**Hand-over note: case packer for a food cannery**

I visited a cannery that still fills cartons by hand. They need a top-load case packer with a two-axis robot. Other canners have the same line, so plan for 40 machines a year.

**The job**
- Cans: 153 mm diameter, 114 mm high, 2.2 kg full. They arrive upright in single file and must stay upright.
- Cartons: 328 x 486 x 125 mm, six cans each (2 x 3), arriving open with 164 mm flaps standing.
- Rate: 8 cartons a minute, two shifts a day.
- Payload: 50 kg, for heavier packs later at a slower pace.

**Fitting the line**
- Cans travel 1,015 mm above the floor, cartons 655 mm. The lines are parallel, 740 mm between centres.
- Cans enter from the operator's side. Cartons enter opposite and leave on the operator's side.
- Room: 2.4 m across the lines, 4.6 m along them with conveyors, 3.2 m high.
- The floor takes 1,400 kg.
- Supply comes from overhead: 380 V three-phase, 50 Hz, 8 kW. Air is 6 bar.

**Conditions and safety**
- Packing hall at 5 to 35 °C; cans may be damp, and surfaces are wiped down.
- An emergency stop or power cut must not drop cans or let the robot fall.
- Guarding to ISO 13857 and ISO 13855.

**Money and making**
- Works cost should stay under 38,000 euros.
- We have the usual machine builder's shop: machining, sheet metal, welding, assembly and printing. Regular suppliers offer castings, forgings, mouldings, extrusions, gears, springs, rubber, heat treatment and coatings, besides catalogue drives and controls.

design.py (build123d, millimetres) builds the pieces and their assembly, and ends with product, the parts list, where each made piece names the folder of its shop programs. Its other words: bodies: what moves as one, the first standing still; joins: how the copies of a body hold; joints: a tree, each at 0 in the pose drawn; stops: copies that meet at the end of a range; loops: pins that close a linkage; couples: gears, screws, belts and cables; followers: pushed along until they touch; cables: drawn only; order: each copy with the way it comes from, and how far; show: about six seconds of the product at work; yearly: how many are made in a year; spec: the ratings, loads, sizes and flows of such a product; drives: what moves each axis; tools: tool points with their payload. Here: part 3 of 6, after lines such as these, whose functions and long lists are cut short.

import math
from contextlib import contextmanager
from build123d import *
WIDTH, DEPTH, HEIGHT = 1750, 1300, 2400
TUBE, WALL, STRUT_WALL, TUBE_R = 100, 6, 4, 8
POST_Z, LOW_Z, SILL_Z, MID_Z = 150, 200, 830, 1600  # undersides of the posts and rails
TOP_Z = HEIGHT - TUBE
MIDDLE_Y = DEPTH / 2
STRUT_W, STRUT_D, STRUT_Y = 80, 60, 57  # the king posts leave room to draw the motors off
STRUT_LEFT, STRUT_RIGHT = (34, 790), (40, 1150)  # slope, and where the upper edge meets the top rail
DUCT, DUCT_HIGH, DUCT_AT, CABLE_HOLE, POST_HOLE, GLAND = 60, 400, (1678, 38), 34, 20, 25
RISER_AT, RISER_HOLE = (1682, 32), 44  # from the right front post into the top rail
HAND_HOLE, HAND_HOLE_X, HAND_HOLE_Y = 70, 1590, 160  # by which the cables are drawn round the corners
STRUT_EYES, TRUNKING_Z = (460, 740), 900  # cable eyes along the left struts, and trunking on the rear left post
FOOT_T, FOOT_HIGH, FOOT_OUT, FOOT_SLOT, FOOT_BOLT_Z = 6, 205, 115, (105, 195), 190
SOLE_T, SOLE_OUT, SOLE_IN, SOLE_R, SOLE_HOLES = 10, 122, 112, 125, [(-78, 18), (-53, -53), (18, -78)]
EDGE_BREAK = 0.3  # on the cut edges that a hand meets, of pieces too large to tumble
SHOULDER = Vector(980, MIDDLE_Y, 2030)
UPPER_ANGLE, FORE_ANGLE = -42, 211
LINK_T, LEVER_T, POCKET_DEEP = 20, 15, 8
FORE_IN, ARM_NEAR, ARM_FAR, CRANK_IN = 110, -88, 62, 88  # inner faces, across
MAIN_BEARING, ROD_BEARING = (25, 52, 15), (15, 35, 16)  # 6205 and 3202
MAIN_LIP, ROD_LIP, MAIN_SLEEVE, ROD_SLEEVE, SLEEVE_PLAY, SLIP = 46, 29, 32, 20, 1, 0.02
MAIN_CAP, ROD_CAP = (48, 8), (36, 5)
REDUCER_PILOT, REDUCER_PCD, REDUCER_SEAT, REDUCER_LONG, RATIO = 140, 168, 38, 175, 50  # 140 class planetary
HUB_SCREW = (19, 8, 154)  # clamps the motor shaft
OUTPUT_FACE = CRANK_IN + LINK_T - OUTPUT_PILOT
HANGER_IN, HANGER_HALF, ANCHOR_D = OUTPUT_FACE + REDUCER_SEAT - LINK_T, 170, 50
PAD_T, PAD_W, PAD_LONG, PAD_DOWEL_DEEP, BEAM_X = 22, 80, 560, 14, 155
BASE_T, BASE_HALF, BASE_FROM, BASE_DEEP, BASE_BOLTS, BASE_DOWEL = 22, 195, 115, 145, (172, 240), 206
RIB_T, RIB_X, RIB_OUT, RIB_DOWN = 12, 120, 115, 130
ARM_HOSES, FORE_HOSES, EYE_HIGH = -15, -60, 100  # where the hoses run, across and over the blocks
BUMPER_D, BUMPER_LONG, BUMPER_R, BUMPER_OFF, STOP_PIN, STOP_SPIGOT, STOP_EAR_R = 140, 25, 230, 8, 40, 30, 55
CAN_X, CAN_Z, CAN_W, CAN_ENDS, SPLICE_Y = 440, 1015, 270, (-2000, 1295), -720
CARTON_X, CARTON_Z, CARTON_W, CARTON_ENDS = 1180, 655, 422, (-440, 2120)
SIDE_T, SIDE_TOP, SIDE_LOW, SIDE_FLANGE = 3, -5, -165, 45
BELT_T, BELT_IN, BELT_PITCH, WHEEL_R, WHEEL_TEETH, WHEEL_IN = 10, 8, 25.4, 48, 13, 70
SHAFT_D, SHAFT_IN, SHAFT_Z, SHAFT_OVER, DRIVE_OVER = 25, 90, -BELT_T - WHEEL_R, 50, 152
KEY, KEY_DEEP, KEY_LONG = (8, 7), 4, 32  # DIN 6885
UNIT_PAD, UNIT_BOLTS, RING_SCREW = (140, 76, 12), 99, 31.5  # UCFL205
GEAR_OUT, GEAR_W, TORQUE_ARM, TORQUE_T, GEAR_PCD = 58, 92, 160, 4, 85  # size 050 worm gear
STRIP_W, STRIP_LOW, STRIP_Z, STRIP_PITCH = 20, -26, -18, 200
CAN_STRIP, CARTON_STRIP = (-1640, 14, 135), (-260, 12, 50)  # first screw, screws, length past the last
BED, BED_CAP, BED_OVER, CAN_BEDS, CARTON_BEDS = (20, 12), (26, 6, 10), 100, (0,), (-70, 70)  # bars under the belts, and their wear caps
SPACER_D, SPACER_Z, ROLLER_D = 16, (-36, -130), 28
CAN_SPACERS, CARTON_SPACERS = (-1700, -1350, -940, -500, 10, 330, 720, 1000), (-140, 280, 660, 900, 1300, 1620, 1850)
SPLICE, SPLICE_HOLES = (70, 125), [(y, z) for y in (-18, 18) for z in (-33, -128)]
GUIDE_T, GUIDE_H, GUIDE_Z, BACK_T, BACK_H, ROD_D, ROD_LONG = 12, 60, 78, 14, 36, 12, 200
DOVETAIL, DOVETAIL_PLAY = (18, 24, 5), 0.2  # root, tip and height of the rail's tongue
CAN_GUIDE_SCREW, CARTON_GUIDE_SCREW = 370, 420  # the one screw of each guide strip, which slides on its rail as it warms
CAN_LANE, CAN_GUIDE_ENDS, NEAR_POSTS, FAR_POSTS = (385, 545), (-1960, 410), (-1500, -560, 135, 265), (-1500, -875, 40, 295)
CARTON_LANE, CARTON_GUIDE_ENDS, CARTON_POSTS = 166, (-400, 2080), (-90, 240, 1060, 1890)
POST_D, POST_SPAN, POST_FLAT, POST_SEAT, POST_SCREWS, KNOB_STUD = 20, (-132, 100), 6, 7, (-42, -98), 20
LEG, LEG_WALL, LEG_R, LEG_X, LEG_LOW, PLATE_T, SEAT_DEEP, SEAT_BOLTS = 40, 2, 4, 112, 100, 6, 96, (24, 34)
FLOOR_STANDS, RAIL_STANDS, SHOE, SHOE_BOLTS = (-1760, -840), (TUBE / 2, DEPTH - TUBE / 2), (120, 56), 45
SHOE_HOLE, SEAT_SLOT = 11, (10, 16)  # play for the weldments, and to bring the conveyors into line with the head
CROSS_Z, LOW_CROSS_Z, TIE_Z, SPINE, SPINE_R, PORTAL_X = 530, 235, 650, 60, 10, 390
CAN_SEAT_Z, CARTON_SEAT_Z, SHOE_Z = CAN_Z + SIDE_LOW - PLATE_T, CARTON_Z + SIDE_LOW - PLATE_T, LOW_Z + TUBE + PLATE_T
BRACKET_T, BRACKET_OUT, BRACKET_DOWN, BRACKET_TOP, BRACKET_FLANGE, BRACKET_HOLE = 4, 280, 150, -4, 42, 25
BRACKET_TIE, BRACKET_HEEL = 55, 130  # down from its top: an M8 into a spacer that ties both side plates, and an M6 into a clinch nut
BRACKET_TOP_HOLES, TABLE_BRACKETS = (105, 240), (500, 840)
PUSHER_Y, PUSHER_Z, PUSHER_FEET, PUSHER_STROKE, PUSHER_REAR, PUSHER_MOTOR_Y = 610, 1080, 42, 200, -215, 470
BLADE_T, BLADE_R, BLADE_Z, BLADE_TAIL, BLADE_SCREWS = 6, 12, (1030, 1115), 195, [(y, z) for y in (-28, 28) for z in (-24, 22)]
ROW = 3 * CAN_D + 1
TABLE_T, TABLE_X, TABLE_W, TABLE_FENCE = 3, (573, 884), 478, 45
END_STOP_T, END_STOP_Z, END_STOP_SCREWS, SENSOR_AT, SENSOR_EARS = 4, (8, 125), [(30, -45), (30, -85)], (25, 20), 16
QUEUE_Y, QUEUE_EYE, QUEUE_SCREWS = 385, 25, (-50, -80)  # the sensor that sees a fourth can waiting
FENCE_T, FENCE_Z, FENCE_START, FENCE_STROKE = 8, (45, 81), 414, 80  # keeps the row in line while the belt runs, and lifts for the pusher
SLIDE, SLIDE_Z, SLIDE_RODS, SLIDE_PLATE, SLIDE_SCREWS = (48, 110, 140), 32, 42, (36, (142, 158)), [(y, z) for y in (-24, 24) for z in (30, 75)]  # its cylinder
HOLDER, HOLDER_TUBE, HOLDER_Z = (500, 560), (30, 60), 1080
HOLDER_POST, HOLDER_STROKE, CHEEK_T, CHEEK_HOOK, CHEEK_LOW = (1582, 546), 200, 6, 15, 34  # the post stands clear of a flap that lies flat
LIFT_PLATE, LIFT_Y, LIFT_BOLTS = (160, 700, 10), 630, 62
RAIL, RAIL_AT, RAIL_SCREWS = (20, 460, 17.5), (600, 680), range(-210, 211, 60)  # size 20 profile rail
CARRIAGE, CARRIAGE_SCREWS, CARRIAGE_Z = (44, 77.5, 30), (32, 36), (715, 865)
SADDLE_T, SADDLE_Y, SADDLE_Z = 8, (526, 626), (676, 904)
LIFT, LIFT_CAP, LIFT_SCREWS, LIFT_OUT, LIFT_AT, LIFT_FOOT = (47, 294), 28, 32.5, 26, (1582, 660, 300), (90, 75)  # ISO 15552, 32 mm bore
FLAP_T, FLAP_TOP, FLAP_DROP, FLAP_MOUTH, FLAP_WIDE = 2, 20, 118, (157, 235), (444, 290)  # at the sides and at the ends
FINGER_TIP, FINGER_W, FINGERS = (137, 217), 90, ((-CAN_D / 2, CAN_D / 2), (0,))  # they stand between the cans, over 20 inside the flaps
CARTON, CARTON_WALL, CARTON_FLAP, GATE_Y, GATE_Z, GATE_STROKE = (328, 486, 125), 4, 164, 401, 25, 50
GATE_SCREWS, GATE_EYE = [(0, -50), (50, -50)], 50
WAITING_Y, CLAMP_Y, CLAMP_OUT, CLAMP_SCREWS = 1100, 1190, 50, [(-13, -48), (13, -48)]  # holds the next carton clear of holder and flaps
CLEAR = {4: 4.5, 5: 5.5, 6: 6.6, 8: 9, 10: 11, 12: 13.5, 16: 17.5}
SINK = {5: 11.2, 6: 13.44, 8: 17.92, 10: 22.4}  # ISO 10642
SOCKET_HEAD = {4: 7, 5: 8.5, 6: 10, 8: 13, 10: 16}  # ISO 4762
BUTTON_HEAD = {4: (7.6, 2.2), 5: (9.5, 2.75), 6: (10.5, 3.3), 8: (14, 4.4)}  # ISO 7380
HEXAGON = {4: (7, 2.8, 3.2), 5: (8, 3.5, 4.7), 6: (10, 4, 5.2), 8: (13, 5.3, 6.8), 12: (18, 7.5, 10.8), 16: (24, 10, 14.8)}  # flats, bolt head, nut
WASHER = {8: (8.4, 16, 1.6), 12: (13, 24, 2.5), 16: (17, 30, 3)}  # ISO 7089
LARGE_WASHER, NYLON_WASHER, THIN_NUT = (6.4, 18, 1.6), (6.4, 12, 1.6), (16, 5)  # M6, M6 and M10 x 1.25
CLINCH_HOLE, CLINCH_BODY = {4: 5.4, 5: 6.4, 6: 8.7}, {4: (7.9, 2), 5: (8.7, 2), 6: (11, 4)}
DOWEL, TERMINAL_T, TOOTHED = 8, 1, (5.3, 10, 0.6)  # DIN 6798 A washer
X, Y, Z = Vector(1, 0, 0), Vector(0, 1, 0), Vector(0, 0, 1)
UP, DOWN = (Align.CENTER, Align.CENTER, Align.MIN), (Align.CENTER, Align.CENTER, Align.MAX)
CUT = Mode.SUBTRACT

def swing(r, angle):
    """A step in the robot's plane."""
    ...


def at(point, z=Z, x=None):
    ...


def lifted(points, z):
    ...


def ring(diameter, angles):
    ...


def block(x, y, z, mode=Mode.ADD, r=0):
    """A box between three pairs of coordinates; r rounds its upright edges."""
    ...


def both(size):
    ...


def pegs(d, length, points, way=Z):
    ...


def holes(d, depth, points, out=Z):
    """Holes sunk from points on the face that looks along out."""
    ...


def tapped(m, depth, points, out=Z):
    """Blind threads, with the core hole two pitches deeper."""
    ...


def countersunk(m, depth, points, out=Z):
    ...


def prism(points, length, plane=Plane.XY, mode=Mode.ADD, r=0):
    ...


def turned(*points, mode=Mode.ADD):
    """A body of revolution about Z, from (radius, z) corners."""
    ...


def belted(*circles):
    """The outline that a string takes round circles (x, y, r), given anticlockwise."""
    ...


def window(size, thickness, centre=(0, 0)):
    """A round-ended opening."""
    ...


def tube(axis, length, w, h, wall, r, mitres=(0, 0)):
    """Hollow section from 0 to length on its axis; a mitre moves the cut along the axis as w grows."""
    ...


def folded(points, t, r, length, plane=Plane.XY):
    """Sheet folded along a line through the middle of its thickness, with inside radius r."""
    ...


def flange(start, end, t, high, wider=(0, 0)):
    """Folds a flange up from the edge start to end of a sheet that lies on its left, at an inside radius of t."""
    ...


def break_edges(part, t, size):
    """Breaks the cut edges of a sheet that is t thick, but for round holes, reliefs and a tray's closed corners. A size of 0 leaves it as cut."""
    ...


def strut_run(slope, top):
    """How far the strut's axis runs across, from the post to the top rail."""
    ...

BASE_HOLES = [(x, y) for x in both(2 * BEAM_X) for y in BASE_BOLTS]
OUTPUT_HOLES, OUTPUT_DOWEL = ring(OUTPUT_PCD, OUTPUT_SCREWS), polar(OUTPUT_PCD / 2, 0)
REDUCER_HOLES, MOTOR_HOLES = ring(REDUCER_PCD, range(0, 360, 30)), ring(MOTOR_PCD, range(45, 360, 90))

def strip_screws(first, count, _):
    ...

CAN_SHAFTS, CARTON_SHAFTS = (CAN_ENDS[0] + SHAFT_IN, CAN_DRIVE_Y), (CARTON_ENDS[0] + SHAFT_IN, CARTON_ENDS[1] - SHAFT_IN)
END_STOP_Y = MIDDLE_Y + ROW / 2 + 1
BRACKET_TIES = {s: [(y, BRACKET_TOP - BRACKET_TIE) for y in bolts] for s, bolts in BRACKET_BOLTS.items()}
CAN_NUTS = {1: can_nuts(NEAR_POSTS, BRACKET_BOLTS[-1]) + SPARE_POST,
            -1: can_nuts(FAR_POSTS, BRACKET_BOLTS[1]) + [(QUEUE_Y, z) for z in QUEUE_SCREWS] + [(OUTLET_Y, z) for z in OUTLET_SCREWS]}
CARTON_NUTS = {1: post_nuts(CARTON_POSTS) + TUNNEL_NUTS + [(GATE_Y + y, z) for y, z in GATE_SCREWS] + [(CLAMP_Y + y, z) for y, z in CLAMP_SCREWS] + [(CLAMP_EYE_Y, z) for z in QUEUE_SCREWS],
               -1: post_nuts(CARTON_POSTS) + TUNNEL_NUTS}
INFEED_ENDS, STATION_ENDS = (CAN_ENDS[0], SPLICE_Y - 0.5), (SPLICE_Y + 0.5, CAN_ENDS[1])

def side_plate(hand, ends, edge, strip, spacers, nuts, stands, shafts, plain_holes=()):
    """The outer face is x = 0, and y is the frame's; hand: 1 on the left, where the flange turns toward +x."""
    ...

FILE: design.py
def can_side(hand, ends, edge):
    plain_holes = BRACKET_TIES[-1] + BRACKET_TIES[1] + [(CAN_SHAFTS[1] - TORQUE_ARM, SHAFT_Z)] * (hand > 0)
    return side_plate(hand, ends, edge, CAN_STRIP, CAN_SPACERS, CAN_NUTS, FLOOR_STANDS + RAIL_STANDS, CAN_SHAFTS, plain_holes)


def make_infeed_side_left(edge=EDGE_BREAK):
    return can_side(1, INFEED_ENDS, edge)


def make_infeed_side_right(edge=EDGE_BREAK):
    return can_side(-1, INFEED_ENDS, edge)


def make_station_side_left(edge=EDGE_BREAK):
    return can_side(1, STATION_ENDS, edge)


def make_station_side_right(edge=EDGE_BREAK):
    return can_side(-1, STATION_ENDS, edge)


def make_carton_side_left(edge=EDGE_BREAK):
    return side_plate(1, CARTON_ENDS, edge, CARTON_STRIP, CARTON_SPACERS, CARTON_NUTS, RAIL_STANDS, CARTON_SHAFTS)


def make_carton_side_right(edge=EDGE_BREAK):
    return side_plate(-1, CARTON_ENDS, edge, CARTON_STRIP, CARTON_SPACERS, CARTON_NUTS, RAIL_STANDS, CARTON_SHAFTS, [(CARTON_SHAFTS[0] + TORQUE_ARM, SHAFT_Z)])


def make_splice_plate():
    middle = (SPLICE_HOLES[0][1] + SPLICE_HOLES[1][1]) / 2
    with BuildPart() as part:
        block(both(SPLICE[0]), [middle + y for y in both(SPLICE[1])], (0, SIDE_T), r=3)
        holes(CLEAR[6], SIDE_T, lifted(SPLICE_HOLES, SIDE_T))
    return part.part


def wear_strip(strip):
    screws = [y - (strip[0] + (strip[1] - 1) * STRIP_PITCH / 2) for y in strip_screws(*strip)]
    half, lip = screws[-1] + strip[2], BELT_IN - SIDE_T - 1
    with BuildPart() as part:
        prism([(0, STRIP_LOW), (STRIP_W, STRIP_LOW), (STRIP_W, -BELT_T), (lip, -BELT_T), (lip, -1), (0, -1)], 2 * half, Plane.XZ.offset(-half))
        holes(6, STRIP_W, [(0, y, STRIP_Z) for y in screws], -X)
    return part.part


def make_can_wear_strip():
    return wear_strip(CAN_STRIP)


def make_carton_wear_strip():
    return wear_strip(CARTON_STRIP)


def bed_ends(spacers):
    return spacers[0] - BED_OVER, spacers[-1] + BED_OVER / 2


def bed_bar(spacers):
    """It lies on the spacers, with its top at z = 0."""
    with BuildPart() as part:
        block(both(BED[0]), bed_ends(spacers), (-BED[1], 0))
        countersunk(6, BED[1], [(0, y, 0) for y in spacers])
        holes(6, BED[1], [(0, spacers[0] - BED_OVER / 2, 0)])
    return part.part


def bed_cap(spacers):
    """It straddles the bar, and one screw holds it, so that it is free to grow."""
    (w, t, legs), (start, end), inner = BED_CAP, bed_ends(spacers), BED[0] / 2 + 0.2
    half = [(inner, 0), (inner, -legs), (w / 2, -legs), (w / 2, t - 1), (w / 2 - 1, t)]
    with BuildPart() as part:
        prism(half + [(-x, z) for x, z in half[::-1]], end - start, Plane.XZ.offset(-end))
        countersunk(6, t, [(0, spacers[0] - BED_OVER / 2, t)])
    return part.part


def make_can_bed_bar():
    return bed_bar(CAN_SPACERS)


def make_carton_bed_bar():
    return bed_bar(CARTON_SPACERS)


def make_can_bed_cap():
    return bed_cap(CAN_SPACERS)


def make_carton_bed_cap():
    return bed_cap(CARTON_SPACERS)


def spacer(length, d=SPACER_D, beds=()):
    with BuildPart() as part:
        Cylinder(d / 2, length, align=UP)
        tapped(8, 16, [(0, 0, length)])
        tapped(8, 16, [(0, 0, 0)], -Z)
        for z in beds:
            holes(6, d, [(d / 2, 0, length / 2 + z)], X)
    return part.part


def make_can_spacer():
    return spacer(CAN_W - 2 * SIDE_T, beds=CAN_BEDS)


def make_carton_spacer():
    return spacer(CARTON_W - 2 * SIDE_T, beds=CARTON_BEDS)


def make_torque_post():
    return spacer(GEAR_OUT - TORQUE_T, POST_D)


def return_roller(width):
    with BuildPart() as part:
        Cylinder(ROLLER_D / 2, width - 2 * SIDE_T - 1, align=UP)
        holes(SPACER_D + SLEEVE_PLAY, width, [(0, 0, 0)], -Z)
    return part.part


def make_can_return_roller():
    return return_roller(CAN_W)


def make_carton_return_roller():
    return return_roller(CARTON_W)


def key_places(width, driven):
    """Along the shaft, from the conveyor's middle; the wide belt has a third sprocket, and the gear motor sits at -z."""
    return [0] * (width == CARTON_W) + list(both(width - 2 * WHEEL_IN)) + [-width / 2 - GEAR_OUT - GEAR_W / 2] * driven


def belt_shaft(width, driven):
    r, start, end = (SHAFT_D - SLIP) / 2, -width / 2 - (DRIVE_OVER if driven else SHAFT_OVER), width / 2 + SHAFT_OVER
    with BuildPart() as part:
        turned((0, start), (r - 1, start), (r, start + 1), (r, end - 1), (r - 1, end), (0, end))
        with BuildSketch(Plane.YZ.offset(SHAFT_D / 2 - KEY_DEEP)):
            with Locations(*[(0, z) for z in key_places(width, driven)]):
                SlotOverall(KEY_LONG, KEY[0], rotation=90)
        extrude(amount=KEY_DEEP, mode=CUT)
    return part.part


def make_can_drive_shaft():
    return belt_shaft(CAN_W, True)


def make_can_idler_shaft():
    return belt_shaft(CAN_W, False)


def make_carton_drive_shaft():
    return belt_shaft(CARTON_W, True)


def make_carton_idler_shaft():
    return belt_shaft(CARTON_W, False)


def make_shaft_key():
    with BuildPart() as part:
        with BuildSketch(Plane.YZ.offset(SHAFT_D / 2 - KEY_DEEP)):
            SlotOverall(KEY_LONG, KEY[0], rotation=90)
        extrude(amount=KEY[1])
    return part.part


def keyed_bore(length):
    holes(SHAFT_D, length, [(0, 0, length / 2)])
    block((0, SHAFT_D / 2 - KEY_DEEP + KEY[1] + 0.3), both(KEY[0]), both(length), CUT)


def make_sprocket():
    with BuildPart() as part:
        Cylinder(WHEEL_R, 20)
        Cylinder(25, 40)
        with PolarLocations(WHEEL_R + 1, WHEEL_TEETH):
            Box(6, 8, 8)
        keyed_bore(40)
        holes(6, 14, [(-25, 0, 15)], -X)
    return part.part


def belt(width, shafts):
    length, outer, half = shafts[1] - shafts[0], WHEEL_R + BELT_T, width / 2 - BELT_IN
    with BuildPart() as part:
        with BuildSketch(Plane.YZ):
            with Locations((0, SHAFT_Z)):
                SlotCenterToCenter(length, 2 * outer)
                SlotCenterToCenter(length, 2 * WHEEL_R, mode=CUT)
            with GridLocations(BELT_PITCH, 0, int(length / BELT_PITCH), 1):
                Rectangle(2, 3, mode=CUT)  # joints between the links
        extrude(amount=half, both=True)
        for x in key_places(width, False):
            with BuildSketch(Plane.YZ.offset(x)):
                with Locations((0, SHAFT_Z)):
                    SlotCenterToCenter(length, 2 * WHEEL_R + 10)
            extrude(amount=4.5, both=True, mode=CUT)
    return part.part


def make_can_belt():
    return belt(CAN_W, CAN_SHAFTS)


def make_carton_belt():
    return belt(CARTON_W, CARTON_SHAFTS)


def make_bearing_pad():
    w, h, t = UNIT_PAD
    with BuildPart() as part:
        block(both(w), both(h), (0, t), r=8)
        holes(40, t, [(0, 0, t)])
        holes(12, t, [(x, 0, t) for x in both(UNIT_BOLTS)])
    return part.part


def make_flange_bearing_housing():
    with BuildPart() as part:
        extrude(belted((0, 0, 34), (UNIT_BOLTS / 2, 0, 15.5), (0, 0, 34), (-UNIT_BOLTS / 2, 0, 15.5)), amount=14)
        turned((0, 14), (32, 14), (31, 27), (0, 27))
        holes(33.8, 27, [(0, 0, 27)])
        holes(16, 14, [(x, 0, 14) for x in both(UNIT_BOLTS)])
    return part.part


def make_flange_bearing_ring():
    with BuildPart() as part:
        turned((SHAFT_D / 2, 1.7), (16.85, 1.7), (16.85, 35.8), (SHAFT_D / 2, 35.8))
        holes(5, 6, [(0, 17, RING_SCREW)], Y)
    return part.part


GEAR_HOLES = ring(GEAR_PCD, range(45, 360, 90))


def make_gear_motor():
    """The hollow shaft lies along z, the conveyor at +z; the motor hangs along -x."""
    with BuildPart() as part:
        block(both(120), (-60, 84), both(GEAR_W - 16), r=18)
        Cylinder(52, GEAR_W)
        pegs(120, 14, [(-60, 50, 0)], -X)
        pegs(128, 175, [(-74, 50, 0)], -X)
        pegs(134, 55, [(-249, 50, 0)], -X)  # fan cowl
        block((-190, -105), (10, 90), (-100, -55), r=5)  # terminal box
        holes(40.1, GEAR_W, [(0, 0, GEAR_W / 2)])
        Cylinder(40.1, 24.2, mode=CUT)
        holes(8, 14, lifted(GEAR_HOLES, GEAR_W / 2))
    return part.part


def make_gear_output():
    with BuildPart() as part:
        Cylinder(20, GEAR_W)
        Cylinder(40, 24)  # worm wheel
        keyed_bore(GEAR_W)
    return part.part


def make_torque_arm():
    with BuildPart() as part:
        extrude(belted((0, 0, 56), (0, TORQUE_ARM, 16)), amount=TORQUE_T)
        holes(60, TORQUE_T, [(0, 0, TORQUE_T)])
        holes(CLEAR[8], TORQUE_T, lifted(GEAR_HOLES + [(0, TORQUE_ARM)], TORQUE_T))
    return part.part


def guide_strip(ends, screw, hand):
    """Its face is x = 0; hand: 1 on the left. A dovetail groove runs along its back."""
    root, tip, high = (size + DOVETAIL_PLAY for size in DOVETAIL)
    half = [(0, GUIDE_H / 2), (-GUIDE_T, GUIDE_H / 2), (-GUIDE_T, root / 2), (high - GUIDE_T, tip / 2 + DOVETAIL_PLAY)]
    with BuildPart() as part:
        prism([(hand * x, z) for x, z in half + [(x, -z) for x, z in half[::-1]]], ends[1] - ends[0], Plane.XZ.offset(-ends[1]))
        countersunk(6, GUIDE_T, [(0, screw, 0)], X * hand)
    return part.part


def guide_back(ends, posts, screw):
    (root, tip, high), x = DOVETAIL, BACK_T / 2
    half = [(x - 3, 6.5), (x, 8), (x, BACK_H / 2 - 4), (x - 4, BACK_H / 2), (-x, BACK_H / 2), (-x, root / 2), (-x - high, tip / 2)]
    with BuildPart() as part:
        prism(half + [(x, -z) for x, z in half[::-1]], ends[1] - ends[0], Plane.XZ.offset(-ends[1]))
        countersunk(6, BACK_T + high, [(-x - high, y, 0) for y in posts], -X)
        holes(6, BACK_T + high, [(-x - high, screw, 0)], -X)
    return part.part


def make_near_guide():
    return guide_strip(CAN_GUIDE_ENDS, CAN_GUIDE_SCREW, 1)


def make_far_guide():
    return guide_strip(CAN_GUIDE_ENDS, CAN_GUIDE_SCREW, -1)


def make_carton_guide():
    return guide_strip(CARTON_GUIDE_ENDS, CARTON_GUIDE_SCREW, 1)


def make_near_guide_rail():
    return guide_back(CAN_GUIDE_ENDS, NEAR_POSTS, CAN_GUIDE_SCREW)


def make_far_guide_rail():
    return guide_back(CAN_GUIDE_ENDS, FAR_POSTS, CAN_GUIDE_SCREW)


def make_carton_guide_rail():
    return guide_back(CARTON_GUIDE_ENDS, CARTON_POSTS, CARTON_GUIDE_SCREW)


def make_guide_rod():
    with BuildPart() as part:
        Cylinder(ROD_D / 2, ROD_LONG, align=UP)
        tapped(6, 16, [(0, 0, 0)], -Z)
    return part.part

def make_guide_post():
    """The flat lies on the side plate, toward +x."""
    with BuildPart() as part:
        pegs(POST_D, POST_SPAN[1] - POST_SPAN[0], [(0, 0, POST_SPAN[0])])
        block((POST_FLAT, POST_D), both(POST_D), (POST_SPAN[0], 0), CUT)
        holes(CLEAR[6], POST_D, [(POST_FLAT, 0, z) for z in POST_SCREWS], X)
        holes(12, POST_D / 2 - POST_SEAT, [(-POST_D / 2, 0, z) for z in POST_SCREWS], -X)
        holes(ROD_D + 0.2, POST_D, [(POST_D / 2, 0, GUIDE_Z)], X)
        holes(8, POST_SPAN[1] - GUIDE_Z, [(0, 0, POST_SPAN[1])])
    return part.part


def make_star_knob():
    with BuildPart() as part:
        with BuildSketch(Plane.XY.offset(13)) as star:
            Circle(22)
            with PolarLocations(25, 5):
                Circle(9, mode=CUT)
            fillet(star.vertices(), 3)
        extrude(amount=12)
        turned((0, 0), (9, 0), (11, 13), (0, 13))
        pegs(8, KNOB_STUD, [(0, 0, -KNOB_STUD)])
    return part.part


# ---------------------------------------------------------------- stands

def stand_tube(length, mitres=(0, 0)):
    with BuildPart() as part:
        tube("Z", length, LEG, LEG, LEG_WALL, LEG_R, mitres)
    return part.part


def make_floor_leg():
    return stand_tube(CAN_SEAT_Z - LEG_LOW)


def make_rail_leg():
    return stand_tube(CAN_SEAT_Z - SHOE_Z)


def make_stand_rung():
    return stand_tube(2 * LEG_X - LEG)


def make_stand_tie():
    return stand_tube(RAIL_STANDS[1] - RAIL_STANDS[0] - LEG)


def make_low_tie():
    return stand_tube(FLOOR_STANDS[1] - FLOOR_STANDS[0] - LEG)


def make_portal_leg():
    return stand_tube(CARTON_SEAT_Z - LEG / 2 - SHOE_Z, (0, -45))


def make_portal_beam():
    return stand_tube(2 * PORTAL_X, (45, -45))


def make_stand_spine(edge=EDGE_BREAK):
    with BuildPart() as part:
        tube("Z", RAIL_STANDS[0] - FLOOR_STANDS[0] + LEG, SPINE, SPINE, LEG_WALL, SPINE_R)
        if edge:
            chamfer(part.faces().filter_by(Plane.XY).edges(), edge)
    return part.part


def seat_holes(width):
    return [(x, y) for x in both(width - 2 * SEAT_BOLTS[0]) for y in both(2 * SEAT_BOLTS[1])]


def stand_seat(width, edge=0):
    with BuildPart() as part:
        block(both(width), both(SEAT_DEEP), (0, PLATE_T), r=3)
        for point in seat_holes(width):
            window(SEAT_SLOT, PLATE_T, point)
        break_edges(part, PLATE_T, edge)
    return part.part


def make_can_seat():
    return stand_seat(CAN_W)


def make_carton_seat(edge=EDGE_BREAK):
    return stand_seat(CARTON_W, edge)


def make_stand_shoe():
    with BuildPart() as part:
        block(both(SHOE[0]), both(SHOE[1]), (0, PLATE_T), r=5)
        holes(SHOE_HOLE, PLATE_T, [(x, 0, PLATE_T) for x in both(2 * SHOE_BOLTS)])
        holes(7, PLATE_T, [(0, 0, PLATE_T)])  # vent
    return part.part


def make_leg_end():
    with BuildPart() as part:
        block(both(LEG), both(LEG), (0, PLATE_T), r=LEG_R)
        holes(CLEAR[16], PLATE_T, [(0, 0, PLATE_T)])
    return part.part


def make_levelling_foot():
    with BuildPart() as part:
        turned((0, 0), (45, 0), (45, 5), (38, 11), (16, 20), (12, 28), (8, 28), (8, 140), (0, 140))
        hexagon(20, (28, 38))
    return part.part


# ---------------------------------------------------------------- row pusher, table and carton station

def make_side_bracket():
    """Its web lies flat: x out from the conveyor's side, y up."""
    b = 2 * BRACKET_T
    with BuildPart() as part:
        prism([(b, -b), (b, -BRACKET_DOWN), (40, -BRACKET_DOWN), (BRACKET_OUT, -40), (BRACKET_OUT, -b)], BRACKET_T)
        flange((BRACKET_OUT, -b), (20, -b), BRACKET_T, BRACKET_FLANGE)
        flange((b, -35), (b, -BRACKET_DOWN), BRACKET_T, BRACKET_FLANGE)
        holes(CLINCH_HOLE[6], BRACKET_T, [(x, 0, BRACKET_HOLE) for x in BRACKET_TOP_HOLES], Y)
        holes(CLEAR[8], BRACKET_T, [(0, -BRACKET_TIE, BRACKET_HOLE)], -X)
        holes(CLEAR[6], BRACKET_T, [(0, -BRACKET_HEEL, BRACKET_HOLE)], -X)
    return part.part


def make_collating_table():
    b, length = 2 * TABLE_T, TABLE_X[1] - TABLE_X[0]
    x, y = length - b, TABLE_W / 2 - b
    with BuildPart() as part:
        block((0, x), (-y, y), (0, TABLE_T))
        for start, end in (((14, -y), (x, -y)), ((x, -y), (x, y)), ((x, y), (14, y))):
            flange(start, end, TABLE_T, TABLE_FENCE)
    return part.part


SLIDE_X = CAN_LANE[1] + 1 - SLIDE[1] / 2  # the fence stands 1 behind the far guide's face
FENCE_SCREWS = [(y, sum(SLIDE_PLATE[1]) / 2) for y in (-10, 10)]
SLIDE_HOLES = [(CAN_X - SLIDE_X + y, SLIDE_Z + z) for y, z in SLIDE_SCREWS]


def make_end_stop():
    """Its face is z = 0; y is up, from the belt."""
    t, (low, high) = END_STOP_T, END_STOP_Z
    x = CAN_W / 2 - t
    with BuildPart() as part:
        block((-x, x), END_STOP_Z, (0, t))
        flange((x, low), (x, high), t, 48)
        flange((-x, high), (-x, low), t, 48)
        for s in (-1, 1):
            block((s * CAN_W / 2, s * (CAN_W / 2 + t)), (-100, low), (14, 48))
            holes(CLEAR[6], t, [(s * (CAN_W / 2 + t), z, y) for y, z in END_STOP_SCREWS], X * s)
        holes(9, t, [(-SENSOR_AT[0], SENSOR_AT[1], t)])
        holes(4, t, [(dx - SENSOR_AT[0], SENSOR_AT[1], t) for dx in both(2 * SENSOR_EARS)])
        countersunk(5, t, lifted(SLIDE_HOLES, 0), -Z)
    return part.part


def make_fence_cylinder():
    w, d, h = SLIDE
    with BuildPart() as part:
        block(both(w), both(d), (0, h), r=3)
        holes(16.1, h, [(0, y, h) for y in both(2 * SLIDE_RODS)])
        holes(16.1, h - 20, [(0, 0, h)])
        holes(32, FENCE_STROKE + 16, [(0, 0, FENCE_STROKE + 36)])
        holes(5, 14, [(-w / 2, y, z) for y, z in SLIDE_SCREWS], -X)
    return part.part


def make_fence_slide():
    w, (under, top) = SLIDE_PLATE
    with BuildPart() as part:
        block(both(w), both(SLIDE[1]), (under, top), r=3)
        pegs(16, under, [(0, y, 0) for y in both(2 * SLIDE_RODS)])
        pegs(16, under - 20, [(0, 0, 20)])
        pegs(31.9, 16, [(0, 0, 20)])  # piston
        holes(6, 12, [(x, -SLIDE[1] / 2, z) for x, z in FENCE_SCREWS], -Y)
    return part.part


def make_row_fence():
    """x runs with the cans, from its cylinder's axis, and y is up, from the belt. Its neck reaches over the end stop."""
    (low, high), w, top = FENCE_Z, SLIDE_PLATE[0], SLIDE_Z + SLIDE_PLATE[1][1]
    start, neck = FENCE_START - END_STOP_Y - END_STOP_T - SLIDE[0] / 2, -SLIDE[0] / 2 - END_STOP_T - 7
    with BuildPart() as part:
        prism([(start, low), (neck, low), (neck, top - w), (w / 2 + 4, top - w), (w / 2 + 4, top + 4), (neck - w, top + 4), (neck - w, high), (start, high)], FENCE_T, r=4)
        holes(CLEAR[6], FENCE_T, [(x, SLIDE_Z + z, FENCE_T) for x, z in FENCE_SCREWS])
    return part.part


def make_queue_plate():
    """x is up, from the belt."""
    with BuildPart() as part:
        block((QUEUE_SCREWS[1] - 12, QUEUE_EYE + SENSOR_EARS + 8), both(24), (0, BRACKET_T), r=4)
        holes(9, BRACKET_T, [(QUEUE_EYE, 0, BRACKET_T)])
        holes(4, BRACKET_T, [(QUEUE_EYE + x, 0, BRACKET_T) for x in both(2 * SENSOR_EARS)])
        holes(CLEAR[6], BRACKET_T, [(x, 0, BRACKET_T) for x in QUEUE_SCREWS])
    return part.part


def make_photo_sensor():
    with BuildPart() as part:
        block(both(2 * SENSOR_EARS + 10), both(14), (0, 4), r=2)
        block(both(20), both(14), (4, 32), r=2)
        holes(CLEAR[4], 4, [(x, 0, 4) for x in both(2 * SENSOR_EARS)])
    return part.part


CAN_LEFT = CAN_X - CAN_W / 2
BLADE_BACK = CAN_LANE[0] - BLADE_T
PUSHER_SCREWS = [(CAN_LEFT - x, y) for x in BRACKET_TOP_HOLES for y in both(2 * PUSHER_FEET)]
PUSHER_BED = CAN_Z + BRACKET_TOP - PUSHER_Z


def make_pusher_body():
    """Its axis is x, which is the frame's."""
    with BuildPart() as part:
        block((PUSHER_REAR + 60, 240), both(66), both(76))
        for y in both(66):
            for z in both(32):
                block((PUSHER_REAR + 70, 230), (y - 3, y + 3), (z - 3, z + 3), CUT)  # sensor slots
        block((-80, -40), both(50), (38, 44))  # bracket for the motor's leads
        block((-80, -76), both(50), (44, 95))
        block((240, 295), both(140), both(76), r=4)  # guide block
        for x in BRACKET_TOP_HOLES:
            block((CAN_LEFT - x - 15, CAN_LEFT - x + 15), both(66), (PUSHER_BED, -38))
            block((CAN_LEFT - x - 15, CAN_LEFT - x + 15), both(2 * PUSHER_FEET + 20), (PUSHER_BED, PUSHER_BED + 10))
        holes(CLEAR[6], 10, lifted(PUSHER_SCREWS, PUSHER_BED + 10))
        holes(28.1, 300, [(295, 0, 0)], X)
        holes(44.2, PUSHER_STROKE + 30, [(PUSHER_STROKE + 25, 0, 0)], X)
        holes(12.1, 55, [(295, y, 0) for y in (-56, 56)], X)
    return part.part


def make_pusher_rod():
    with BuildPart() as part:
        block((BLADE_BACK - 16, BLADE_BACK), both(140), both(70), r=2)
        pegs(28, BLADE_BACK - 16, [(0, 0, 0)], X)
        pegs(44, 30, [(-5, 0, 0)], X)  # ball nut
        pegs(12, BLADE_BACK - 16 - 35, [(35, y, 0) for y in (-56, 56)], X)
        holes(6, 16, [(BLADE_BACK, y, z) for y, z in BLADE_SCREWS], X)
    return part.part


def make_pusher_belt_housing():
    with BuildPart() as part:
        block((PUSHER_REAR, PUSHER_REAR + 60), (PUSHER_MOTOR_Y - PUSHER_Y - 43, 40), both(86), r=3)
        holes(14, 2, [(PUSHER_REAR, (PUSHER_MOTOR_Y - PUSHER_Y) / 2, 0)], -X)  # plug over the belt's tensioner
    return part.part


def make_pusher_motor():
    x, y = PUSHER_REAR + 60, PUSHER_MOTOR_Y - PUSHER_Y
    with BuildPart() as part:
        block((x, x + 125), (y - 40, y + 40), both(80))
        chamfer(part.edges().filter_by(Axis.X), 9)
        block((x, x + 10), (y - 40, y + 40), both(80))
        for at_x in (x + 10, x + 100):  # where flange and encoder cap part from the case
            with BuildSketch(Plane.YZ.offset(at_x)) as seam:
                with Locations((y, 0)):
                    Rectangle(80, 80)
                    Rectangle(77, 77, mode=CUT)
            extrude(seam.sketch, amount=1.5, mode=CUT)
        block((x + 55, x + 80), (y - 40, y - 39.5), both(40), CUT)  # field for the rating plate
    return part.part


def make_pusher_plug():
    with BuildPart() as part:
        turned((0, 0), (12, 0), (12, 12), (10, 12), (10, 42), (7, 48), (0, 48))
    return part.part


def make_pusher_blade():
    """Its back is x = 0. The tail holds the next can back while a row is pushed."""
    mid, y = BLADE_T / 2, MIDDLE_Y - PUSHER_Y
    with BuildPart() as part:
        folded([(-BLADE_TAIL, y - ROW / 2 + mid), (mid, y - ROW / 2 + mid), (mid, y + ROW / 2)], BLADE_T, BLADE_R, BLADE_Z[1] - BLADE_Z[0], Plane.XY.offset(BLADE_Z[0] - PUSHER_Z))
        countersunk(6, BLADE_T, [(BLADE_T, y, z) for y, z in BLADE_SCREWS], X)
    return part.part


def holder_tube(length):
    """The holder's inside is at +y."""
    tube("X", length - HOLDER_TUBE[0], *HOLDER_TUBE, LEG_WALL, LEG_R, (45, -45))


def make_holder_end():
    with BuildPart() as part:
        holder_tube(HOLDER[0])
    return part.part


def make_holder_side():
    with BuildPart() as part:
        holder_tube(HOLDER[1])
    return part.part


HOLDER_TOP, PLUG_T = HOLDER_Z + HOLDER_TUBE[1], 5


def make_holder_post():
    return stand_tube(HOLDER_TOP - PLUG_T - SADDLE_Z[0])


def make_tube_plug():
    with BuildPart() as part:
        block(both(LEG), both(LEG), (0, PLUG_T), r=LEG_R)
        block(both(LEG - 2 * LEG_WALL), both(LEG - 2 * LEG_WALL), (-14, 0), r=LEG_R - LEG_WALL)
        block(both(LEG - 10), both(LEG - 10), (-14, 0), CUT, r=2)
    return part.part


def make_holder_cheek():
    """From the top outer edge of the holder's side to the post; the flap passes under it."""
    (w, h), end = HOLDER_TUBE, HOLDER_POST[0] + LEG / 2 - CARTON_X - HOLDER[0] / 2
    with BuildPart() as part:
        prism([(0, 0), (-w, 0), (-w, CHEEK_HOOK), (0, CHEEK_HOOK), (end, -PLUG_T), (end, -h - 20), (end - LEG, -h - 20), (50, CHEEK_LOW - h), (0, CHEEK_LOW - h)], CHEEK_T)
    return part.part


SADDLE_HOLES = [(RAIL_AT[0] + dy, z + dz) for z in CARRIAGE_Z for dy in both(CARRIAGE_SCREWS[0]) for dz in both(CARRIAGE_SCREWS[1])]


def make_holder_saddle():
    """x is the frame's y, and y the height over the floor."""
    with BuildPart() as part:
        block(SADDLE_Y, SADDLE_Z, (0, SADDLE_T), r=4)
        holes(CLEAR[5], SADDLE_T, lifted(SADDLE_HOLES, SADDLE_T))
    return part.part


def make_holder_foot():
    """It stands on the piston rod, which finds its place in the wide hole before the nuts are tightened."""
    with BuildPart() as part:
        block(both(LEG), (HOLDER_POST[1] + LEG / 2 - LIFT_AT[1], LEG / 2), (0, SADDLE_T), r=3)
        holes(12, SADDLE_T, [(0, 0, SADDLE_T)])
    return part.part


def flap_guide(k):
    """k: 0 at the sides, 1 at the ends. It lies on the tube's outer face at y = 0, and runs in one slope from the tube's lower edge to its fingers.

    A flap slides up that slope and out past the tube, so nothing stands in the way of its tip."""
    knee, tip, half = Vector(0, -FLAP_T / 2, 0), Vector(0, HOLDER[k] / 2 - FINGER_TIP[k], -FLAP_DROP), FLAP_WIDE[k] / 2
    down = (tip - knee).normalized()
    finger = (FLAP_MOUTH[k] - FINGER_TIP[k]) / down.Y
    edge = [p for x in FINGERS[k] for p in ((x - FINGER_W / 2, finger), (x - 3, 0), (x + 3, 0), (x + FINGER_W / 2, finger))]
    with BuildPart() as part:
        folded([(knee.Y, FLAP_TOP), (knee.Y, 0), (tip.Y, tip.Z)], FLAP_T, FLAP_T, 2 * half, Plane.YZ.offset(-half))
        prism([(-half, finger), *edge, (half, finger), (half, -5), (-half, -5)], 2 * FLAP_T, Plane(tip, x_dir=X, z_dir=down.cross(X)).offset(-FLAP_T), CUT)
    return part.part


def make_side_flap_guide():
    return flap_guide(0)


def make_end_flap_guide():
    return flap_guide(1)


LIFT_PLATE_Z = (LOW_Z + SILL_Z + TUBE) / 2
LIFT_PLATE_BOLTS = [(x, y) for x in both(2 * LIFT_BOLTS) for y in both(SILL_Z - LOW_Z)]
LIFT_HOLES = [(x, y) for x in both(LIFT_SCREWS) for y in both(LIFT_SCREWS)]
ROD_SHOULDER = LIFT[1] + LIFT_OUT + HOLDER_STROKE


def make_lift_plate():
    """x runs against the frame's y."""
    w, h, t = LIFT_PLATE
    with BuildPart() as part:
        block(both(w), both(h), (0, t), r=6)
        holes(11, t, lifted(LIFT_PLATE_BOLTS, t))
        holes(5, t, [(LIFT_Y - RAIL_AT[0], RAIL_AT[1] + y - LIFT_PLATE_Z, t) for y in RAIL_SCREWS])
    return part.part


def make_lift_foot():
    """Its back is x = 0 and its top z = 0."""
    mid, (out, down), x = -PLATE_T / 2, LIFT_FOOT, LIFT_AT[0] + TUBE + LIFT_PLATE[2] - WIDTH
    with BuildPart() as part:
        folded([(mid, -down), (mid, mid), (-out, mid)], PLATE_T, 2 * PLATE_T, LIFT_PLATE[0], Plane.XZ.offset(-LIFT_PLATE[0] / 2))
        holes(CLEAR[8], PLATE_T, [(0, y, LOW_Z + TUBE / 2 - LIFT_AT[2]) for y in both(2 * LIFT_BOLTS)], X)
        holes(30.5, PLATE_T, [(x, LIFT_AT[1] - LIFT_Y, 0)])
        holes(CLEAR[6], PLATE_T, [(x + dx, LIFT_AT[1] - LIFT_Y + dy, 0) for dx, dy in LIFT_HOLES])
    return part.part


def rail_section(length, play=0, mode=Mode.ADD):
    w, waist, h = RAIL[0] / 2 + play, 7.3 + play, RAIL[2] + play
    half = [(w, 0), (w, 8), (waist, 10), (waist, 12), (w, 14), (w, h)]
    prism(half + [(-x, z) for x, z in half[::-1]], length, Plane.XZ.offset(-length / 2), mode)


def make_lift_rail():
    with BuildPart() as part:
        rail_section(RAIL[1])
        holes(6, RAIL[2], [(0, y, RAIL[2]) for y in RAIL_SCREWS])
        holes(9.5, 8.5, [(0, y, RAIL[2]) for y in RAIL_SCREWS])
    return part.part


CARRIAGE_HOLES = [(x, y, CARRIAGE[2]) for x in both(CARRIAGE_SCREWS[0]) for y in both(CARRIAGE_SCREWS[1])]


def make_lift_slide():
    w, length, h = CARRIAGE
    with BuildPart() as part:
        block(both(w), both(50.5), (4.6, h))
        block(both(w - 1), both(length), (4.6, h - 1))  # end caps
        rail_section(length, 0.05, CUT)
        holes(5, 6, CARRIAGE_HOLES)
    return part.part


def make_lift_cylinder():
    """It stands on its rear face."""
    w, h = LIFT
    with BuildPart() as part:
        for z in (0, h - LIFT_CAP):
            block(both(w), both(w), (z, z + LIFT_CAP), r=5)
        block(both(w - 3), both(w - 3), (LIFT_CAP, h - LIFT_CAP), r=6)
        pegs(30, h + 22, [(0, 0, -4)])  # centring collars
        block(both(20), (w / 2, w / 2 + 30), (4, 24), r=2)  # pilot check valve: the holder stays up when the air is let out
        holes(32, h - 2 * LIFT_CAP, [(0, 0, h - LIFT_CAP)])
        holes(12.1, 18 + LIFT_CAP, [(0, 0, h + 18)])
        holes(6, 16, lifted(LIFT_HOLES, 0), -Z)
    return part.part


def make_lift_rod():
    piston = LIFT_CAP + HOLDER_STROKE, LIFT[1] - LIFT_CAP
    with BuildPart() as part:
        turned((0, piston[0]), (15.95, piston[0]), (15.95, piston[1]), (6, piston[1]), (6, ROD_SHOULDER), (5, ROD_SHOULDER), (5, ROD_SHOULDER + 22), (0, ROD_SHOULDER + 22))
    return part.part


def make_rod_nut():
    with BuildPart() as part:
        hexagon(THIN_NUT[0], (0, THIN_NUT[1]))
        holes(10, THIN_NUT[1], [(0, 0, 0)], -Z)
    return part.part


def make_gate_plate():
    with BuildPart() as part:
        block((-24, GATE_EYE + 28), (-64, GATE_Z + 22), (0, BRACKET_T), r=5)
        holes(22.5, BRACKET_T, [(0, GATE_Z, BRACKET_T)])
        holes(9, BRACKET_T, [(GATE_EYE, GATE_Z, BRACKET_T)])
        holes(4, BRACKET_T, [(GATE_EYE + x, GATE_Z, BRACKET_T) for x in both(2 * SENSOR_EARS)])
        holes(CLEAR[6], BRACKET_T, lifted(GATE_SCREWS, BRACKET_T))
    return part.part


def make_clamp_plate():
    """It stands off the conveyor's side, with its cylinder's seat at z = 0."""
    mid = BRACKET_T / 2
    with BuildPart() as part:
        folded([(GATE_Z + 22, mid), (-14, mid), (-14, CLAMP_OUT + mid), (-62, CLAMP_OUT + mid)], BRACKET_T, BRACKET_T, 50, Plane.YZ.offset(-25))
        holes(22.5, BRACKET_T, [(0, GATE_Z, BRACKET_T)])
        holes(CLEAR[6], BRACKET_T, lifted(CLAMP_SCREWS, CLAMP_OUT + BRACKET_T))
    return part.part


def make_clamp_pad():
    """Its face is drawn 2 into the carton that it presses."""
    with BuildPart() as part:
        turned((4.8, 85), (15, 85), (15, 103), (13, 105), (0, 105), (0, 95), (4.8, 95))
    return part.part


def make_gate_cylinder():
    """ISO 6432, 25 mm bore: its nose points along +z from z = 0."""
    with BuildPart() as part:
        turned((0, -125), (15, -125), (15, -105), (13.3, -105), (13.3, -20), (15, -20), (15, 0), (11, 0), (11, 20), (5.05, 20), (5.05, -10), (12.5, -10), (12.5, -10 - GATE_STROKE - 12), (0, -10 - GATE_STROKE - 12))
    return part.part


def make_gate_rod():
    with BuildPart() as part:
        turned((0, -22), (12.45, -22), (12.45, -10), (5, -10), (5, 94), (4, 95), (0, 95))
    return part.part


def make_gate_nut():
    with BuildPart() as part:
        hexagon(27, (0, 8))
        holes(22, 8, [(0, 0, 8)])
    return part.part


def make_carton():
    (w, d, h), t = CARTON, CARTON_WALL
    with BuildPart() as part:
        block(both(w), both(d), (0, h))
        block(both(w - 2 * t), both(d - 2 * t), (t, h), CUT)
    return part.part


def make_carton_flap(wall):
    """It stands on a wall of that length, and its crease is the y axis."""
    with BuildPart() as part:
        block((-CARTON_WALL, 0), both(wall - 3 * CARTON_WALL), (0, CARTON_FLAP))
    return part.part


# ---------------------------------------------------------------- standard parts

def hexagon(flats, z, mode=Mode.ADD):
    with BuildSketch(Plane.XY.offset(z[0])) as plan:
        RegularPolygon(flats / 2, 6, major_radius=False)
    extrude(plan.sketch, amount=z[1] - z[0], mode=mode)


def shank(m, length):
    return [(0, -length), (m / 2 - 0.6, -length), (m / 2, 0.6 - length)]


def make_cap_screw(m, length):
    r = SOCKET_HEAD[m] / 2
    with BuildPart() as part:
        turned(*shank(m, length), (m / 2, 0), (r, 0), (r, 0.9 * m), (r - 0.1 * m, m), (0, m))
        hexagon(0.8 * m, (0.45 * m, m), CUT)
    return part.part


def make_button_screw(m, length):
    d, high = BUTTON_HEAD[m]
    with BuildPart() as part:
        turned(*shank(m, length), (m / 2, 0), (d / 2, 0), (d / 2, 0.15 * high), (0.4 * d, 0.65 * high), (0.24 * d, high), (0, high))
        hexagon(0.62 * m, (0.25 * high, high), CUT)
    return part.part


def make_countersunk_screw(m, length):
    with BuildPart() as part:
        turned(*shank(m, length), (m / 2, (m - SINK[m]) / 2), (SINK[m] / 2, 0), (0, 0))
        hexagon(0.62 * m, (-0.44 * m, 0), CUT)
    return part.part


def make_hexagon_bolt(m, length):
    with BuildPart() as part:
        turned(*shank(m, length), (m / 2, 0), (0, 0))
        hexagon(HEXAGON[m][0], (0, HEXAGON[m][1]))
    return part.part


def make_set_screw(m, length):
    with BuildPart() as part:
        turned(*shank(m, length), (m / 2, 0), (0, 0))
        hexagon(m / 2, (-m / 2, 0), CUT)
    return part.part


def make_nut(m):
    with BuildPart() as part:
        hexagon(HEXAGON[m][0], (0, HEXAGON[m][2]))
        holes(m, HEXAGON[m][2], [(0, 0, 0)], -Z)
    return part.part


def make_washer(size):
    bore, outside, t = size
    with BuildPart() as part:
        turned((bore / 2, 0), (outside / 2, 0), (outside / 2, t), (bore / 2, t))
    return part.part


def make_dowel(length):
    r = DOWEL / 2
    with BuildPart() as part:
        turned((0, 0), (r - 0.8, 0), (r, 0.8), (r, length - 0.8), (r - 0.8, length), (0, length))
    return part.part


def make_pull_dowel(length):
    with BuildPart() as part:
        add(make_dowel(length))
        holes(5, 8, [(0, 0, length)])
    return part.part


def make_clinch_nut(m):
    # The sheet flows into an undercut in the shank, which is drawn plain
    shank_r, (d, high) = CLINCH_HOLE[m] / 2, CLINCH_BODY[m]
    with BuildPart() as part:
        turned((m / 2, -0.9), (shank_r, -0.9), (shank_r, 0), (d / 2, 0), (d / 2, high), (m / 2, high))
    return part.part


def make_clinch_stud(length):
    with BuildPart() as part:
        turned((0, 0), (2.5, 0), (2.5, length - 0.6), (1.9, length), (0, length))
    return part.part


# ================================================================ where the pieces go, in the order of assembly

PLACES, BODIES, JOINS, ORDER = {}, {"frame": []}, [], []
OPEN_GROUPS, OPEN_BODIES = [ORDER], ["frame"]


def xyz(v):
    return [round(c, 5) for c in Vector(v)]


def spot(place, point):
    return (place * Location(Vector(point))).position


def heading(place, way):
    return spot(place, way) - place.position


def shifted(place, x=0, y=0, z=0):
    return place * Location((x, y, z))


@contextmanager
def moving(body):
    OPEN_BODIES.append(body)
    yield
    OPEN_BODIES.pop()


def step(names, way=None, **how):
    """way: the move from its place until it is free, or a list of such moves."""
    if isinstance(way, list):
        how["path"] = [xyz(move) for move in way]
    elif way is not None:
        how.update({"from": xyz(way.normalized()), "travel": round(way.length, 1)})
    OPEN_GROUPS[-1].append({"put": names, **how})


@contextmanager
def aside(group, way):
    """What is put together here comes in as one."""
    OPEN_GROUPS.append([])
    yield
    steps = OPEN_GROUPS.pop()
    OPEN_GROUPS[-1].append({"group": group, "steps": steps})
    step(["@" + group], way)


def copy(name, place, body=None):
    PLACES.setdefault(name, []).append(place)
    label = f"{name}-{len(PLACES[name])}"
    BODIES.setdefault(body or OPEN_BODIES[-1], []).append(label)
    return label


def join(kind, first, *others):
    JOINS.extend([first, other, kind] for other in others)


def put(name, place, way=None, **joins):
    """joins: weld=[...], press=[...] and so on."""
    label = copy(name, place)
    step([label], way)
    for kind, others in joins.items():
        join(kind, label, *others)
    return label


def unit(way, *parts):
    """The parts of one bought unit, as (name, place) or (name, place, body)."""
    labels = [copy(*part) for part in parts]
    step(labels, way)
    return labels


def fit(name, place, points, out=Z, travel=None, *then, singly=False, **joins):
    """Fasteners at points of a piece, on the face that looks along out; then: further moves on their way out."""
    labels = [copy(name, place * at(p, out)) for p in points]
    way = heading(place, out) * (travel or int(name.split("x")[-1]) + 2)
    for together in [[label] for label in labels] if singly else [labels]:
        step(together, [way, *then] if then else way)
    for kind, other in joins.items():
        join(kind, other, *labels)
    return labels


def copies(name, part):
    return [place * part for place in PLACES[name]]


# ---------------------------------------------------------------- the welded frame and its feet

LEFT, RIGHT, FRONT, REAR, HALF = TUBE / 2, WIDTH - TUBE / 2, TUBE / 2, DEPTH - TUBE / 2, TUBE / 2
CLEARS, RAIL_Z = TUBE + 10, TOP_Z + HALF

front_left = put("Post front left", at((LEFT, FRONT, POST_Z), Z, X))
low_front = put("Low rail", at((TUBE, FRONT, LOW_Z + HALF), Z, X), X * 20, weld=[front_left])
front_right = put("Post front right", at((RIGHT, FRONT, POST_Z), Z, X), X * 20, weld=[low_front])
low_left = put("Cross rail", at((LEFT, TUBE, LOW_Z + HALF), Z, Y), Y * 20, weld=[front_left])
low_right = put("Cross rail right", at((RIGHT, TUBE, LOW_Z + HALF), Z, Y), Y * 20, weld=[front_right])
rear_left = put("Post rear left", at((LEFT, REAR, POST_Z), Z, X), Y * 20, weld=[low_left])
rear_right = put("Post rear right", at((RIGHT, REAR, POST_Z), Z, X), Y * 20, weld=[low_right])
put("Low rail rear", at((TUBE, REAR, LOW_Z + HALF), Z, X), Y * CLEARS, weld=[rear_left, rear_right])
put("Cross rail right", at((RIGHT, TUBE, SILL_Z + HALF), Z, Y), X * CLEARS, weld=[front_right, rear_right])
SIDE_RAILS = {-1: at((LEFT, DEPTH - TUBE, MID_Z + HALF), Z, -Y), 1: at((RIGHT, TUBE, MID_Z + HALF), Z, Y)}
put("Middle rail left", SIDE_RAILS[-1], X * -CLEARS, weld=[front_left, rear_left])
put("Middle rail right", SIDE_RAILS[1], X * CLEARS, weld=[front_right, rear_right])
middle_front = put("Middle rail front", at((TUBE, FRONT, MID_Z + HALF), Z, X), Y * -CLEARS, weld=[front_left, front_right])
middle_rear = put("Middle rail rear", at((WIDTH - TUBE, REAR, MID_Z + HALF), Z, -X), Y * CLEARS, weld=[rear_left, rear_right])
top_front = put("Top rail front", at((LEFT, FRONT, TOP_Z + HALF), Z, X), Z * CLEARS, weld=[front_left, front_right])
top_rear = put("Top rail rear", at((RIGHT, REAR, TOP_Z + HALF), Z, -X), Z * CLEARS, weld=[rear_left, rear_right])
top_left = put("Top rail left", at((LEFT, REAR, TOP_Z + HALF), Z, -Y), Z * CLEARS, weld=[front_left, rear_left, top_front, top_rear])
put("Top rail right", at((RIGHT, FRONT, TOP_Z + HALF), Z, Y), Z * CLEARS, weld=[front_right, rear_right, top_front, top_rear])
for x in both(2 * BEAM_X):
    beam = put("Cross rail", at((SHOULDER.X + x, TUBE, TOP_Z + HALF), Z, Y), Z * CLEARS, weld=[top_front, top_rear])
    put("Beam pad", at((SHOULDER.X + x, MIDDLE_Y, TOP_Z - PAD_T), Z, X), Z * -30, weld=[beam])
for y, way, top, middle, posts in ((STRUT_Y, -Y, top_front, middle_front, (front_left, front_right)), (DEPTH - STRUT_Y, Y, top_rear, middle_rear, (rear_left, rear_right))):
    put("King post", at((SHOULDER.X, y, MID_Z + TUBE), Z, X), way * CLEARS, weld=[top, middle])
    for name, x, s, slope, reach, post_copy in (("Left strut", TUBE, 1, *STRUT_LEFT, posts[0]), ("Right strut", WIDTH - TUBE, -1, STRUT_RIGHT[0], WIDTH - STRUT_RIGHT[1], posts[1])):
        foot_z, angle = TOP_Z - strut_run(slope, reach) * math.tan(math.radians(slope)), 90 - s * (90 - slope)
        put(name, at((x, y, foot_z), swing(1, angle), swing(1, angle + s * 90)), way * CLEARS, weld=[top, post_copy])
duct = put("Supply duct", at((*DUCT_AT, HEIGHT), Z, X), Z * 20, weld=[top_front])
put("Duct cap", at((*DUCT_AT, HEIGHT + DUCT_HIGH), Z, X), Z * 20, weld=[duct])
put("Cable gland", at((*DUCT_AT, HEIGHT + DUCT_HIGH + FOOT_T), Z, X), Z * 20)
for name, (x, y), s in (("Duct grommet", DUCT_AT, 1), ("Riser grommet", RISER_AT, -1)):  # set through the hand hole
    put(name, at((x, y, RAIL_Z + s * HALF), Z * -s, X), [Z * (-s * (HALF - WALL / 2)), Vector(HAND_HOLE_X - x, FRONT - y, 0), Y * CLEARS])
put("Hand hole cover", at((HAND_HOLE_X, TUBE - WALL, RAIL_Z), Y, X), Y * 20, snap=[top_front])
put("Hand hole cover", at((TUBE - WALL, HAND_HOLE_Y, RAIL_Z), X, Y), X * 20, snap=[top_left])
EYES = {-1: [], 1: []}  # on the front and on the rear left strut
for end, place in zip(EYES, PLACES["Left strut"]):
    for z in STRUT_EYES:
        eye = place * at((0, end * STRUT_D / 2, z), Y * end, Z)
        put("Hose guide", eye, Y * (-end * CLEARS))
        EYES[end].append(shifted(eye, z=EYE_HIGH))

for k, (corner, along) in enumerate((((0, 0), X), ((WIDTH, 0), Y), ((WIDTH, DEPTH), -X), ((0, DEPTH), -Y))):
    foot = at((*corner, 0), Z, along)
    with aside(f"foot {k + 1}", heading(foot, (-1, -1, 0)) * 120):
        sole = put("Foot sole", foot)
        put("Foot cheek", shifted(foot, z=SOLE_T), Z * 20, weld=[sole])
    for face, out in ((Vector(HALF, -FOOT_T, FOOT_BOLT_Z), -Y), (Vector(-FOOT_T, HALF, FOOT_BOLT_Z), -X)):
        fit("Washer M12", foot, [face], out, 10)
        fit("Bolt M12x30", foot, [face + out * WASHER[12][2]], out)
        fit("Nut M12", foot, [face - out * (FOOT_T + WALL)], -out, 18, Z * -90, heading(foot, (1, 1, 0)) * 200)


# ---------------------------------------------------------------- robot: every screw in it is set with thread locker

def link(point, across, angle=0, side=1):
    """A piece at a pivot, with its x at the angle and its z toward side * Y."""
    return at(point + Y * across, Y * side, swing(1, angle))


def bearing(place, housing, inner_body, way, size="6205"):
    outer, _ = unit(way * 20, (f"Bearing {size} outer ring", place), (f"Bearing {size} inner ring", place, inner_body))
    join("press", outer, housing)


def with_bearings(name, plate, way, seats, size="6205"):
    """A link with its bearings pressed in; seats: the body of the inner ring at each x."""
    with aside(name.lower(), way):
        housing = put(name, plate)
        for x, body in seats.items():
            bearing(shifted(plate, x, 0, LINK_T - (MAIN_BEARING if size == "6205" else ROD_BEARING)[2]), housing, body, heading(plate, Z), size)


def end_cap(place, length=None, size="Main"):
    """A bright cap and its screw, on the face at place."""
    m, usual, (_, t) = {"Main": (10, 25, MAIN_CAP), "Rod": (6, 20, ROD_CAP)}[size]
    put(f"{size} cap", place, heading(place, Z) * 10)
    fit(f"Countersunk screw M{m}x{length or usual}", place, [(0, 0, t)])


def rod_stud(place, through, length=None):
    """A stud that stands at place, in a plate that is so thick."""
    put("Rod stud", place, heading(place, Z) * (through + 2))
    end_cap(place * at((0, 0, -through), -Z, X), length, "Rod")


def sleeve_on(point, span, way):
    put(f"Sleeve {span[1] - span[0]:g}", link(point, span[0]), way)

def shoulder_drive(side, name, body, angle, bumpers):
    """Hanger bracket with reducer and motor. Returns the copies that make the drive."""
    base, plate = at((SHOULDER.X, MIDDLE_Y, TOP_Z - PAD_T - BASE_T), Z, X * side), link(SHOULDER, side * HANGER_IN, 90 + 90 * side, side)
    base_copy = put("Hanger base", base)
    hanger_copy = put(name, plate, Z * -20, weld=[base_copy])
    for x in both(2 * RIB_X):
        put("Hanger rib", base * at((x - RIB_T / 2, HANGER_IN + LINK_T, 0), X, Y), Y * (side * 140), weld=[base_copy, hanger_copy])
    pins = [(pin, put("Stop pin", pin, heading(pin, Z) * LINK_T, weld=[hanger_copy])) for pin in (plate * at(point, -Z, X) for point in lifted(bumpers, 0))]
    gear, rotor = link(SHOULDER, side * OUTPUT_FACE, 90 + 90 * side, side), body + " rotor"
    _, output, sun = unit(Y * (side * 45), ("Reducer housing", gear), ("Reducer output", link(SHOULDER, side * OUTPUT_FACE, angle, side), body), ("Reducer input", gear, rotor))
    fit("Cap screw M6x25", gear, lifted(REDUCER_HOLES, REDUCER_SEAT + 10))
    motor = shifted(gear, z=REDUCER_LONG)
    stator, shaft, *_ = unit(Y * (side * 55), ("Motor stator", motor), ("Motor rotor", motor, rotor), ("Motor brake", motor), ("Motor encoder", motor))
    with moving(rotor):
        fit("Cap screw M6x20", gear, [HUB_SCREW], Y, 80)
    join("clamp", sun, shaft)
    fit("Cap screw M8x25", motor, lifted(MOTOR_HOLES, 12))
    for pin, pin_copy in pins:
        put("Bumper", shifted(pin, z=BUMPER_OFF), heading(pin, Z) * 30, press=[pin_copy])
    with moving(body):
        fit("Dowel 8x20", link(SHOULDER, side * OUTPUT_FACE, angle, side), lifted([OUTPUT_DOWEL], 9.5), -Z, 12, press=output)
    return {"base": base, "plate": plate, "motor": motor, "by": [stator, shaft], "between": [sun, output]}


def bolt_up(drive):
    """Pads and bases are faced and drilled after welding. The dowels can be drawn by their threads."""
    fit("Pull dowel 8x35", drive["base"], [(x, BASE_DOWEL, 35) for x in both(2 * BEAM_X)], -Z, 40, press=f"Hanger base-{len(PLACES['Hanger base'])}")
    fit("Washer M16", drive["base"], lifted(BASE_HOLES, 0), -Z, 10)
    fit("Bolt M16x45", drive["base"], lifted(BASE_HOLES, -WASHER[16][2]), -Z)


DRIVE_PLATE, SIDE_PLATE, PIN_START = link(SHOULDER, ARM_NEAR, UPPER_ANGLE, -1), link(SHOULDER, ARM_FAR, UPPER_ANGLE), 0.5 - FORE_IN - LINK_T
